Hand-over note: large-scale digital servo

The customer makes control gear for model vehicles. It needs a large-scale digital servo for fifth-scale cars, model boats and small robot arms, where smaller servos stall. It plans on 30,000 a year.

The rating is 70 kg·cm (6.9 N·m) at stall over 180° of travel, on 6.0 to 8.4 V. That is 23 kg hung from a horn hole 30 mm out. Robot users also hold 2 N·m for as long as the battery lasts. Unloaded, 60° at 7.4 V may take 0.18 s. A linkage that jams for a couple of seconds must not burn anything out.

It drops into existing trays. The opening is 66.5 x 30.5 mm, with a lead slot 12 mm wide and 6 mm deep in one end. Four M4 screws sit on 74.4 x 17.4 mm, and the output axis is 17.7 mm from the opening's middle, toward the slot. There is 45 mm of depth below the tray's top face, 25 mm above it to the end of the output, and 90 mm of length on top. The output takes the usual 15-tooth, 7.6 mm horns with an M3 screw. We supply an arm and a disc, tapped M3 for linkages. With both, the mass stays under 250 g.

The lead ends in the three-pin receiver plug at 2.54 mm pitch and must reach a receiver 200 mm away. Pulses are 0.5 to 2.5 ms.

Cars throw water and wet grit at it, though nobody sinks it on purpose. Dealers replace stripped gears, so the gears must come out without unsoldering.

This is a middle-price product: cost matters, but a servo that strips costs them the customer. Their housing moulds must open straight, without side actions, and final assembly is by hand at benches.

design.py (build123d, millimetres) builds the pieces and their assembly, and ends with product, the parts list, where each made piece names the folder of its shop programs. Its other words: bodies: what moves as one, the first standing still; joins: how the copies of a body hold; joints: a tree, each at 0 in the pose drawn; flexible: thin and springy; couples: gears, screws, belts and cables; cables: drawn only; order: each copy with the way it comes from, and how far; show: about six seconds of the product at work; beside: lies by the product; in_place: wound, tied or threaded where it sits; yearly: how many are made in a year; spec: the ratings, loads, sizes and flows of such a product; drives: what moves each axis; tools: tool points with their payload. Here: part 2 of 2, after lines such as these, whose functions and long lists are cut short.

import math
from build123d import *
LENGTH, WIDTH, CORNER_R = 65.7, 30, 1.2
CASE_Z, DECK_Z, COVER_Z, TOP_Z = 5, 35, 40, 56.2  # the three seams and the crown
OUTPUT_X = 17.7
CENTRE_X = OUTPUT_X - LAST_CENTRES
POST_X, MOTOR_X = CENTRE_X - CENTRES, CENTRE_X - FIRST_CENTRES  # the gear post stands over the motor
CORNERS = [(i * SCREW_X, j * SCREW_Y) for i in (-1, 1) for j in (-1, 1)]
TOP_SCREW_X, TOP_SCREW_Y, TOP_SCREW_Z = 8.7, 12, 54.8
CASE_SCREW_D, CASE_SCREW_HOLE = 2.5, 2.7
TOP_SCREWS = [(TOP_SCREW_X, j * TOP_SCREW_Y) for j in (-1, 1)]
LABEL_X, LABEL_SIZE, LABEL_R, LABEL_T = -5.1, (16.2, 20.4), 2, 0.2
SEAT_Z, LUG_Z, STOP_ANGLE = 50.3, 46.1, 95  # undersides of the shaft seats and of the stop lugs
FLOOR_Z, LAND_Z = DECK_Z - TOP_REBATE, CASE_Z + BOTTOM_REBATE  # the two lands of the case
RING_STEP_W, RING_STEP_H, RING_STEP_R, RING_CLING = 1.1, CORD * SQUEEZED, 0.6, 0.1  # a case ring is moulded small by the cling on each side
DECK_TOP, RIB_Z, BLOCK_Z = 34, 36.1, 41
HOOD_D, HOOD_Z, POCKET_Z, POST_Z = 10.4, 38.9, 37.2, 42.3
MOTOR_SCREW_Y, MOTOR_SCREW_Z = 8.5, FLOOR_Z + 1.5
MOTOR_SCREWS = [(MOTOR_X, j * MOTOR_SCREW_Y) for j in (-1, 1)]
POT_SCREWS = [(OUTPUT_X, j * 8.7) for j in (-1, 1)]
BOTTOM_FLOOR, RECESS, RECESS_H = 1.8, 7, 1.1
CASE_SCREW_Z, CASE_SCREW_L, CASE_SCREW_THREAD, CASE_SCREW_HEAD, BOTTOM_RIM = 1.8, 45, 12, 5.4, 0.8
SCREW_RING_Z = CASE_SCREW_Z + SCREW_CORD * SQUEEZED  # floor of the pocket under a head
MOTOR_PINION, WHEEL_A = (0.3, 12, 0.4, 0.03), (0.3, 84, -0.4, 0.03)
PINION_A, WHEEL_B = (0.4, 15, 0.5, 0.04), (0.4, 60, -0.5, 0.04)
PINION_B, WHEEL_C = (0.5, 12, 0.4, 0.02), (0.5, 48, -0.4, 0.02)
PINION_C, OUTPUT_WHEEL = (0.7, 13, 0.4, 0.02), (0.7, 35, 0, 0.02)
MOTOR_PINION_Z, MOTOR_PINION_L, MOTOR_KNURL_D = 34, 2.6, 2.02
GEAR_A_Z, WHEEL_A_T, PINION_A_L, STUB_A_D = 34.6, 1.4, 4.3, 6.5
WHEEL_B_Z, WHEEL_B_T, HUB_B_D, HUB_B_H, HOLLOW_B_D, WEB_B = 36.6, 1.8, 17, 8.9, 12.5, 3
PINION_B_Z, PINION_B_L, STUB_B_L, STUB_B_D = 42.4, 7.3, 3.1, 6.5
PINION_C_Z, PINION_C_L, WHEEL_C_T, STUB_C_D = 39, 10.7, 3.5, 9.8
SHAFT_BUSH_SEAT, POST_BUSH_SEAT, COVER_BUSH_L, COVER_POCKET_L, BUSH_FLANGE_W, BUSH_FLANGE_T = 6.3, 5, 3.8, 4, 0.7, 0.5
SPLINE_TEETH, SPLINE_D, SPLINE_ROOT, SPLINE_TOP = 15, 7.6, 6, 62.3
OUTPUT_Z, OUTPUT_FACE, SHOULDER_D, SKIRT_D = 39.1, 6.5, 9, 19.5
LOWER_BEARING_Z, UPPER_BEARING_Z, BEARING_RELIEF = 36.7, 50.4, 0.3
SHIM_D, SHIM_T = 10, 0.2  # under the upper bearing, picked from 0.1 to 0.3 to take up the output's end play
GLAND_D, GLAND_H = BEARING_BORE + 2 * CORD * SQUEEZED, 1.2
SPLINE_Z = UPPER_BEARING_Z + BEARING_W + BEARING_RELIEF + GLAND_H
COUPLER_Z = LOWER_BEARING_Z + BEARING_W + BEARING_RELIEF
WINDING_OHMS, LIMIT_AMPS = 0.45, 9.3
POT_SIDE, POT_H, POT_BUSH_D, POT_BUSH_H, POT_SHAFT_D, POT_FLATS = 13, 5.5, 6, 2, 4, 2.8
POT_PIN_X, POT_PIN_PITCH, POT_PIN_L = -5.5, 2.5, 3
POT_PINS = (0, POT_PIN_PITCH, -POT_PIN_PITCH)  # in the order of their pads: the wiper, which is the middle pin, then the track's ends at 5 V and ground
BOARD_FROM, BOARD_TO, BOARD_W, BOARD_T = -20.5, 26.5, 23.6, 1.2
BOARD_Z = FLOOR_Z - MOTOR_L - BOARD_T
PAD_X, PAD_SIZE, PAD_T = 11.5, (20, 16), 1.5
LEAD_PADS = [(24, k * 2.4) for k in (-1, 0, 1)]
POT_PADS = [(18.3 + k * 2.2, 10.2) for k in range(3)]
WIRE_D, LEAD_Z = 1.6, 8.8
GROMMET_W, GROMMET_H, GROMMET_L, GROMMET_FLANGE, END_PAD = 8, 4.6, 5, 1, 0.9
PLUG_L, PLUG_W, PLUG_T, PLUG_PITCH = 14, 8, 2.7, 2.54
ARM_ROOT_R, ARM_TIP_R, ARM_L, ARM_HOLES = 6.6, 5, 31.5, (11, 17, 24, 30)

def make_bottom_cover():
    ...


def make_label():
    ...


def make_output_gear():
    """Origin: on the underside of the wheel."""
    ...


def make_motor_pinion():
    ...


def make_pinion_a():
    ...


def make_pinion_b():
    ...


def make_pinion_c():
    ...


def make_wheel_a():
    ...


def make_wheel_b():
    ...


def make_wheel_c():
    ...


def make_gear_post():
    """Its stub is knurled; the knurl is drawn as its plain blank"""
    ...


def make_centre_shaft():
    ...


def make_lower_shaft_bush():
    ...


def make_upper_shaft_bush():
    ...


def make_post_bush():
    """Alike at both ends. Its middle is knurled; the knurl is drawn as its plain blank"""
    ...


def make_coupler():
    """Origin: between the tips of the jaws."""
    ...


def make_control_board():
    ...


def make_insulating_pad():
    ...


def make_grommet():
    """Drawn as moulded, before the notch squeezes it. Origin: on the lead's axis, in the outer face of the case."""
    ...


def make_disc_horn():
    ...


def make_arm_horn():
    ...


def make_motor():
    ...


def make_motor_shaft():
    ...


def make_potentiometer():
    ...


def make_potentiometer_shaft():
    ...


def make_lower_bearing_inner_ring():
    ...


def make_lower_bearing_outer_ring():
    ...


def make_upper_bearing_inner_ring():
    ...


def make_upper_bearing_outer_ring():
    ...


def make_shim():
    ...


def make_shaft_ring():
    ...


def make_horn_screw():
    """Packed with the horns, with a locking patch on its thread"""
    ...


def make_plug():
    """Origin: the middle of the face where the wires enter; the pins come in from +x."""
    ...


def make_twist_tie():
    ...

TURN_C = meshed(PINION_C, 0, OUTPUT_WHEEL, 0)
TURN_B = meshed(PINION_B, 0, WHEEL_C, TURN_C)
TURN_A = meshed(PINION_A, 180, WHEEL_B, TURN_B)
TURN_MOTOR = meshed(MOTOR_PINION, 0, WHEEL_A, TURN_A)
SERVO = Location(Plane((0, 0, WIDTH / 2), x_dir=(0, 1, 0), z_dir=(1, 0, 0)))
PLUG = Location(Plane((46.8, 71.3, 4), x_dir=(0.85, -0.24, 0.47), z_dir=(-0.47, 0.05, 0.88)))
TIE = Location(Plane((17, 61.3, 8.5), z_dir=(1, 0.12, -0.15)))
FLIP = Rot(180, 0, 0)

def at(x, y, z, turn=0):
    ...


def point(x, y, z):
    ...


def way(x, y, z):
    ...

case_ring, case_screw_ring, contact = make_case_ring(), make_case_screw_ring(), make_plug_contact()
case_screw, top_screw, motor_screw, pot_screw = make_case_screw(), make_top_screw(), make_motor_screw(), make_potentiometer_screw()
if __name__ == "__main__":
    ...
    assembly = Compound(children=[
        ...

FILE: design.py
        SERVO * make_bottom_cover(),  # Bottom cover-1
        at(LABEL_X, 0, TOP_Z - LABEL_T) * make_label(),  # Label-1
        at(CENTRE_X, 0, DECK_TOP) * make_lower_shaft_bush(),  # Lower shaft bush-1
        at(CENTRE_X, 0, SEAT_Z) * FLIP * make_upper_shaft_bush(),  # Upper shaft bush-1
        at(POST_X, 0, SEAT_Z + COVER_POCKET_L) * FLIP * make_post_bush(),  # Post bush-1
        at(POST_X, 0, POST_Z) * make_gear_post(),  # Gear post-1
        at(MOTOR_X, 0, FLOOR_Z) * make_motor(),  # Motor-1
        at(MOTOR_X, 0, FLOOR_Z) * make_motor_shaft(),  # Motor shaft-1
        at(MOTOR_X, 0, MOTOR_PINION_Z, TURN_MOTOR) * make_motor_pinion(),  # Motor pinion-1
        at(CENTRE_X, 0, GEAR_A_Z, TURN_A) * make_wheel_a(),  # Wheel A-1
        at(CENTRE_X, 0, GEAR_A_Z, TURN_A) * make_pinion_a(),  # Pinion A-1
        at(POST_X, 0, WHEEL_B_Z, TURN_B) * make_wheel_b(),  # Wheel B-1
        at(POST_X, 0, PINION_B_Z, TURN_B) * make_pinion_b(),  # Pinion B-1
        at(CENTRE_X, 0, PINION_C_Z + PINION_C_L, TURN_C) * FLIP * make_wheel_c(),  # Wheel C-1
        at(CENTRE_X, 0, PINION_C_Z + PINION_C_L, TURN_C) * FLIP * make_pinion_c(),  # Pinion C-1
        at(CENTRE_X, 0, FLOOR_Z) * make_centre_shaft(),  # Centre shaft-1
        at(OUTPUT_X, 0, OUTPUT_Z) * make_output_gear(),  # Output gear-1
        at(OUTPUT_X, 0, COUPLER_Z) * make_coupler(),  # Coupler-1
        at(OUTPUT_X, 0, UPPER_BEARING_Z - SHIM_T) * make_shim(),  # Shim-1
        at(OUTPUT_X, 0, LOWER_BEARING_Z) * make_lower_bearing_inner_ring(),  # Lower bearing inner ring-1
        at(OUTPUT_X, 0, LOWER_BEARING_Z) * make_lower_bearing_outer_ring(),  # Lower bearing outer ring-1
        at(OUTPUT_X, 0, UPPER_BEARING_Z) * make_upper_bearing_inner_ring(),  # Upper bearing inner ring-1
        at(OUTPUT_X, 0, UPPER_BEARING_Z) * make_upper_bearing_outer_ring(),  # Upper bearing outer ring-1
        at(OUTPUT_X, 0, SPLINE_Z - GLAND_H / 2) * make_shaft_ring(),  # Shaft ring-1
        *[at(0, 0, z - RING_STEP_H / 2) * case_ring for z in (FLOOR_Z + RING_STEP_H, LAND_Z)],  # Case ring
        *[at(x, y, (CASE_SCREW_Z + SCREW_RING_Z) / 2) * case_screw_ring for x, y in CORNERS],  # Case screw ring
        at(OUTPUT_X, 0, FLOOR_Z) * make_potentiometer(),  # Potentiometer-1
        at(OUTPUT_X, 0, FLOOR_Z) * make_potentiometer_shaft(),  # Potentiometer shaft-1
        at(PAD_X, 0, BOTTOM_FLOOR) * make_insulating_pad(),  # Insulating pad-1
        at(0, 0, BOARD_Z) * make_control_board(),  # Control board-1
        at(LENGTH / 2, 0, LEAD_Z) * make_grommet(),  # Grommet-1
        *[at(x, y, CASE_SCREW_Z) * FLIP * case_screw for x, y in CORNERS],  # Case screw
        *[at(x, y, TOP_SCREW_Z, 30) * top_screw for x, y in TOP_SCREWS],  # Top screw
        *[at(x, y, MOTOR_SCREW_Z) * motor_screw for x, y in MOTOR_SCREWS],  # Motor screw
        *[at(x, y, FLOOR_Z - POT_H) * FLIP * pot_screw for x, y in POT_SCREWS],  # Potentiometer screw
        PLUG * make_plug(),  # Plug-1
        *[PLUG * Pos(0, k * PLUG_PITCH, 0) * contact for k in (-1, 0, 1)],  # Plug contact
        TIE * make_twist_tie(),  # Twist tie-1
        Pos(-41, -27, 0) * make_disc_horn(),  # Disc horn-1
        Pos(-46, 2, 0) * Rot(0, 0, 140) * make_arm_horn(),  # Arm horn-1
        Pos(-19, -42, 3) * FLIP * make_horn_screw(),  # Horn screw-1
    ])

# The lead's middle core from the grommet to the plug, folded into a hank: (place, direction, direction across the ribbon)
ACROSS = (0, 0.68, 0.73)
HANK = [
    ((15.5, 43, 15), (1, 0.4, -0.05), (0, 0.1, 1)),
    ((26.5, 49, 12.5), (0.8, 0.55, -0.25), (0, 0.4, 0.9)),
    ((29.5, 59.5, 7), (-0.45, 0.75, -0.45), ACROSS),
    ((16, 62.5, 6.5), (-1, 0, 0), ACROSS),
    ((1.5, 63, 6), (-1, -0.05, 0.05), ACROSS),
    ((-3, 59, 10.5), (0.15, -0.6, 0.8), ACROSS),
    ((4, 58, 12), (1, 0.15, -0.15), ACROSS),
    ((17.5, 61, 8.5), (1, 0.25, -0.3), ACROSS),
    ((31, 64.5, 4.5), (1, 0.25, -0.15), ACROSS),
    ((37, 63.5, 8.5), (0.1, -0.55, 0.8), ACROSS),
    ((31, 60.5, 12), (-1, -0.05, 0), ACROSS),
    ((17.5, 60, 10.5), (-1, -0.1, 0.1), ACROSS),
    ((2, 57, 15), (-1, -0.05, 0.2), ACROSS),
    ((-4.5, 60.5, 12.5), (-0.15, 0.65, -0.75), ACROSS),
    ((1.5, 63.5, 8), (1, 0, -0.1), ACROSS),
    ((16, 62, 8.5), (1, 0.1, -0.1), ACROSS),
    ((31, 67, 4), (1, 0.25, -0.3), (0, 0.9, 0.45)),
    ((41, 69, 2.2), (1, 0.25, 0.05), (-0.5, 1.5, 0.1)),
]


def lead_core(k, colour):
    """One core of the 22 AWG lead, from its pad on the board through the grommet to its contact in the plug."""
    side = k * WIRE_D
    inside = [["frame", point(*LEAD_PADS[k + 1], BOARD_Z + BOARD_T), way(0.1, 0, 1)], ["frame", point(LENGTH / 2 - 3.6, side, LEAD_Z), way(1, 0, 0)], ["frame", point(LENGTH / 2 + GROMMET_L, side, LEAD_Z), way(1, 0, 0)]]
    hank = [["frame", list(Vector(place) + Vector(across) * side), list(heading)] for place, heading, across in HANK]
    contact = Plane(PLUG * Pos(2, k * PLUG_PITCH, 0))
    return {"d": WIRE_D, "finish": colour, "through": inside + hank + [["frame", list(contact.origin), list(contact.x_dir)]]}


def sensor_wire(k, colour):
    """From a pin of the potentiometer to its pad, with a loop that lets the board lie beside the open case."""
    pin_y, (x, y) = POT_PINS[k], POT_PADS[k]
    route = [((OUTPUT_X + POT_PIN_X, pin_y, FLOOR_Z - POT_H - POT_PIN_L), (0, 0, -1)), ((8.5, pin_y, 16), (-0.8, 0, -0.6)), ((4 - k, pin_y + 2.5, 19.5), (-0.1, 0.4, 1)), ((5.5, 8 + k * 1.1, 23.5 + k * 1.5), (0.9, 0.4, 0.1)),
             ((13 + k, y, 19 + k), (0.6, 0, -0.8)), ((x, y, 9), (0.1, 0, -1)), ((x, y, BOARD_Z + BOARD_T), (0, 0, -1))]
    return {"d": 0.9, "finish": colour, "through": [["frame", point(*place), way(*heading)] for place, heading in route]}


def hinge(name, body, x, **more):
    return {"name": name, "type": "hinge", "on": "frame", "moves": body, "at": point(x, 0, COVER_Z), "axis": way(0, 0, 1), **more}


def put(*copies, side=1, travel=25):
    """A step from the top (side 1) or from the bottom (side -1) of the servo."""
    return {"put": list(copies), "from": way(0, 0, side), "travel": travel}


def copies(piece, count):
    return [f"{piece}-{k + 1}" for k in range(count)]


# The motor gives 3.7 mN m an ampere. Heat-conducting paste fills the gap to its cradle
MOTOR = f"brushed iron-core DC motor 24.4 x 27, 7.4 V, {WINDING_OHMS} ohm, 3 A rated, 18900 rpm, stall 60 mN m, class F winding, solder pins, knurled 2 mm shaft"
POT = "servo potentiometer 13 mm, 5k linear, 220 deg, 4 mm shaft with two flats"
BEARING = "ball bearing 618/8 (688A, open), 8 x 16 x 4, static rating 710 N"
JR_PLUG = "JR servo plug, 3 crimped sockets at 2.54 mm"
SHELL = {"material": "PA6-GF30", "finish": "#2c2d32 plastic"}
RACE = {"material": "bearing steel 100Cr6", "finish": "steel"}
NITRILE = {"material": "rubber NBR", "finish": "black rubber"}
BRASS = {"material": "brass C360", "finish": "brass"}
GEAR_STEEL = {"material": "case-hardening steel 16MnCr5", "finish": "blackened steel"}

product = {
    "name": "Large-scale digital servo, 70 kg cm, 180 degrees",
    "yearly": 30000,
    "pieces": {
        "Middle case": {"folder": "middle_case", "material": "aluminium 6063-T6", "finish": "#1f86e6 anodised aluminium"},
        "Gear deck": {"folder": "gear_deck", **SHELL},
        "Gear cover": {"folder": "gear_cover", **SHELL},
        "Bottom cover": {"folder": "bottom_cover", **SHELL},
        "Label": {"folder": "label", "material": "PET", "finish": "#2f78dc plastic"},
        "Lower shaft bush": {"folder": "lower_shaft_bush", **BRASS},
        "Upper shaft bush": {"folder": "upper_shaft_bush", **BRASS},
        "Post bush": {"folder": "post_bush", **BRASS},
        "Gear post": {"folder": "gear_post", "material": "case-hardening steel 16MnCr5", "finish": "steel"},
        "Centre shaft": {"folder": "centre_shaft", "material": "case-hardening steel 16MnCr5", "finish": "steel"},
        "Motor pinion": {"folder": "motor_pinion", **BRASS},
        "Wheel A": {"folder": "wheel_a", "material": "steel C45", "finish": "blackened steel"},
        "Pinion A": {"folder": "pinion_a", **GEAR_STEEL},
        "Wheel B": {"folder": "wheel_b", **GEAR_STEEL},
        "Pinion B": {"folder": "pinion_b", **GEAR_STEEL},
        "Wheel C": {"folder": "wheel_c", **GEAR_STEEL},
        "Pinion C": {"folder": "pinion_c", **GEAR_STEEL},
        "Output gear": {"folder": "output_gear", "material": "case-hardening steel 16MnCr5", "finish": "nickel"},
        "Coupler": {"folder": "coupler", "material": "acetal (POM)", "finish": "white plastic", "flexible": True},
        "Control board": {"folder": "control_board", "material": "FR4", "finish": "red plastic"},
        "Insulating pad": {"folder": "insulating_pad", "material": "foam", "finish": "white foam"},
        "Grommet": {"folder": "grommet", **NITRILE},
        "Case ring": {"folder": "case_ring", **NITRILE},
        "Disc horn": {"folder": "disc_horn", "material": "aluminium 6061-T6", "finish": "#1f86e6 anodised aluminium"},
        "Arm horn": {"folder": "arm_horn", "material": "aluminium 6061-T6", "finish": "#2a68d0 anodised aluminium"},
        "Motor": {"bought": MOTOR, "material": "steel", "finish": "zinc steel", "grams": 49,
                  "threads": [{"male": False, "d": 2.5, "pitch": 0.45, "from": [0, y, 0], "to": [0, y, -3.5]} for _, y in MOTOR_SCREWS]},
        "Motor shaft": {"bought": MOTOR, "material": "steel", "finish": "steel", "grams": 0.8},
        "Potentiometer": {"bought": POT, "material": "PBT-GF30", "finish": "black plastic", "grams": 1.6},
        "Potentiometer shaft": {"bought": POT, "material": "PBT-GF30", "finish": "black plastic", "grams": 0.3},
        "Lower bearing inner ring": {"bought": BEARING, **RACE, "grams": 0.9},
        "Lower bearing outer ring": {"bought": BEARING, **RACE, "grams": 2.2},
        "Upper bearing inner ring": {"bought": BEARING, **RACE, "grams": 0.9},
        "Upper bearing outer ring": {"bought": BEARING, **RACE, "grams": 2.2},
        "Shim": {"bought": "shim washer 8 x 10 x 0.2, steel", "material": "steel", "finish": "steel", "grams": 0.04},
        "Shaft ring": {"bought": "ORING 8x1", **NITRILE},
        "Case screw ring": {"bought": "ORING 2.8x0.6", **NITRILE},
        "Case screw": {"bought": "pan-head screw for plastics 2.5 x 45, head 5.4, cross recess, threaded 12 at the tip", "material": "steel", "finish": "blackened steel", "grams": 1.9,
                       "threads": [{"male": True, "d": CASE_SCREW_D, "pitch": -1.1, "from": [0, 0, CASE_SCREW_THREAD - CASE_SCREW_L], "to": [0, 0, -CASE_SCREW_L]}]},
        "Top screw": {"bought": "TAPPING 1.6x20", "finish": "blackened steel"},
        "Motor screw": {"bought": "ISO7045 M2.5x4"},
        "Potentiometer screw": {"bought": "wafer-head screw for plastics 2 x 6, cross recess", "material": "steel", "finish": "nickel", "grams": 0.4,
                                "threads": [{"male": True, "d": 2, "pitch": -0.9, "from": [0, 0, 0], "to": [0, 0, -6]}]},
        "Horn screw": {"bought": "ISO4762 M3x8", "finish": "blackened steel"},
        "Plug": {"bought": JR_PLUG, "material": "PA6", "finish": "#2c2d32 plastic", "grams": 0.2},
        "Plug contact": {"bought": JR_PLUG, "material": "phosphor bronze", "finish": "nickel", "grams": 0.08},
        "Twist tie": {"bought": "twist tie, PVC on soft wire, 80 long", "material": "PVC", "finish": "black plastic", "grams": 0.2},
    },
    "bodies": {
        "frame": ["Middle case-1"],
        "output": ["Output gear-1", "Shim-1", "Coupler-1", "Potentiometer shaft-1", "Lower bearing outer ring-1", "Upper bearing inner ring-1"],
        "gear C": ["Wheel C-1", "Pinion C-1"],
        "gear B": ["Wheel B-1", "Pinion B-1"],
        "gear A": ["Wheel A-1", "Pinion A-1"],
        "rotor": ["Motor shaft-1", "Motor pinion-1"],
    },
    # The pinions drive their wheels by teeth and the coupler its neighbours by flats. One side of each toothed press is soft, and yields.
    # Bushes and post are knurled. The inner rings of the bearings lie between shoulders. The motor screws get thread lock
    "joins": [
        ["Lower shaft bush-1", "Gear deck-1", "press"], ["Upper shaft bush-1", "Gear cover-1", "press"], ["Post bush-1", "Gear cover-1", "press"],
        ["Centre shaft-1", "Lower shaft bush-1", "press"], ["Gear post-1", "Gear deck-1", "press"], ["Motor pinion-1", "Motor shaft-1", "press"],
        ["Pinion A-1", "Wheel A-1", "press"], ["Pinion B-1", "Wheel B-1", "press"], ["Pinion C-1", "Wheel C-1", "press"],
        ["Coupler-1", "Output gear-1", "press"], ["Potentiometer shaft-1", "Coupler-1", "clamp"],
        ["Lower bearing outer ring-1", "Output gear-1", "press"], ["Upper bearing outer ring-1", "Gear cover-1", "press"],
        ["Label-1", "Gear cover-1", "glue"], ["Insulating pad-1", "Bottom cover-1", "glue"], ["Control board-1", "Motor-1", "solder"],
    ],
    "joints": [
        hinge("output", "output", OUTPUT_X, range=[-90, 90]),
        hinge("gear C", "gear C", CENTRE_X),
        hinge("gear B", "gear B", POST_X),
        hinge("gear A", "gear A", CENTRE_X),
        hinge("rotor", "rotor", MOTOR_X),
    ],
    "couples": [
        {"follows": "gear C", "drive": "output", "ratio": -OUTPUT_WHEEL[1] / PINION_C[1], "between": ["Pinion C-1", "Output gear-1"]},
        {"follows": "gear B", "drive": "gear C", "ratio": -WHEEL_C[1] / PINION_B[1], "between": ["Pinion B-1", "Wheel C-1"]},
        {"follows": "gear A", "drive": "gear B", "ratio": -WHEEL_B[1] / PINION_A[1], "between": ["Pinion A-1", "Wheel B-1"]},
        {"follows": "rotor", "drive": "gear A", "ratio": -WHEEL_A[1] / MOTOR_PINION[1], "between": ["Motor pinion-1", "Wheel A-1"]},
    ],
    # The steady 2.3 N m takes 3 A and 4 W, at which the winding settles near 110 C and the case near 55 C.
    "drives": [{"joint": "output", "by": ["Motor-1", "Motor shaft-1"], "rated": 2.3, "peak": 7.1, "speed": 375, "brake": False}],
    # 70 kg cm is 23 kg at the arm's outer hole, a stall figure; 7.5 kg can be moved steadily.
    "tools": [{"on": "Output gear-1", "at": point(OUTPUT_X + ARM_HOLES[-1], 0, SPLINE_TOP), "payload_kg": 23}],
    # Supply: 6.0 to 8.4 V from the vehicle's battery or regulator, through the red and brown cores to J1. Taking it away stops the drive. The fuse is the vehicle's.
    # The plug carries 3 A at most at the steady load, and 5.5 A at most for the 2 s of a stall: the bridge runs at 60% duty then, and C1 gives the ripple.
    # 5 V rail: regulator U2, 8 mA, for the controller U1, the current amplifier U5, the thermistor and the potentiometer.
    # Command: orange core to J1, through 1k to U1; pulses of 0.5 to 2.5 ms.
    # Motor: its two terminals are soldered into the board at M1; H-bridge Q1 to Q4 with gate drivers U3 and U4. It brakes by shorting the motor; there is no mechanical brake.
    # Current: shunt R1 and U5 feed U1's comparator, which ends each pulse at 9.3 A. Heat: thermistor R2 beside the motor's can.
    # Potentiometer: three wires from J3, red (5 V) and black (ground) to its outer pins and white to the middle one, its wiper, which is filtered into U1's converter.
    # U1's program, which is no part of this design, keeps the neutral, limits the travel, starts softly, holds the supply's mean current to 5.5 A,
    # falls back to 3 A in the motor after 2 s at the limit (later at smaller overloads, by I2t), and cuts the drive at 80 C.
    "cables": [
        lead_core(-1, "#5a2a26 plastic"), lead_core(0, "#ee2428 plastic"), lead_core(1, "#fb9a32 plastic"),
        sensor_wire(0, "white plastic"), sensor_wire(1, "red plastic"), sensor_wire(2, "black plastic"),
    ],
    "order": [
        {"group": "motor", "steps": [{"put": ["Motor-1", "Motor shaft-1"]}, put("Motor pinion-1")]},
        {"group": "gear A", "steps": [{"put": ["Wheel A-1"]}, put("Pinion A-1")]},
        {"group": "gear B", "steps": [{"put": ["Wheel B-1"]}, put("Pinion B-1")]},
        {"group": "gear C", "steps": [{"put": ["Pinion C-1"]}, put("Wheel C-1")]},
        {"group": "output", "steps": [{"put": ["Output gear-1"]}, put("Coupler-1", side=-1), put("Lower bearing inner ring-1", "Lower bearing outer ring-1", side=-1)]},
        {"group": "cover", "steps": [{"put": ["Gear cover-1"]}, put("Upper shaft bush-1", "Post bush-1", side=-1), put("Shaft ring-1", side=-1),
                                     put("Upper bearing inner ring-1", "Upper bearing outer ring-1", side=-1)]},
        {"group": "bottom", "steps": [{"put": ["Bottom cover-1"]}, put("Case ring-2"), put("Insulating pad-1")]},
        {"put": ["Gear deck-1"]},
        put("Lower shaft bush-1", "Gear post-1"),
        put("Centre shaft-1"),
        put("@motor", side=-1),
        put(*copies("Motor screw", 2)),
        put("Potentiometer-1", "Potentiometer shaft-1", side=-1),  # set to its electrical centre, the flats along the servo
        put(*copies("Potentiometer screw", 2), side=-1),
        put("Case ring-1", side=-1, travel=35),
        put("Middle case-1", side=-1, travel=35),
        put("@gear A"),  # each gear is greased in its bore and on its teeth
        put("@gear B"),
        put("@output"),  # at mid-travel
        put("@gear C", travel=30),
        put("Shim-1"),
        put("@cover"),
        put(*copies("Top screw", 2), travel=30),
        put("Control board-1", "Grommet-1", side=-1),  # the terminals are soldered and the neutral is written from below, with the bottom still off
        put("@bottom", side=-1),
        put(*copies("Case screw ring", 4), side=-1),
        put(*copies("Case screw", 4), side=-1, travel=50),
        put("Label-1"),
        {"put": ["Plug-1", *copies("Plug contact", 3)], "from": [0, 0, 1], "travel": 40},
        {"put": ["Twist tie-1"], "in_place": "wound"},
        {"put": ["Disc horn-1", "Arm horn-1", "Horn screw-1"], "from": [0, 0, 1], "travel": 40},
    ],
    "beside": ["Disc horn-1", "Arm horn-1", "Horn screw-1"],
    "show": [
        {"move": {"output": 90}, "seconds": 1.2},
        {"move": {"output": -90}, "seconds": 2},
        {"move": {"output": 45}, "seconds": 1.4},
        {"move": {"output": -30}, "seconds": 0.9},
        {"move": {"output": 0}, "seconds": 0.5},
    ],
    "spec": {
        "grams": 218,
        "volts": 7.4,
        "loads": [{"joint": "output", "newton_metres": 6.9}],
    },
}
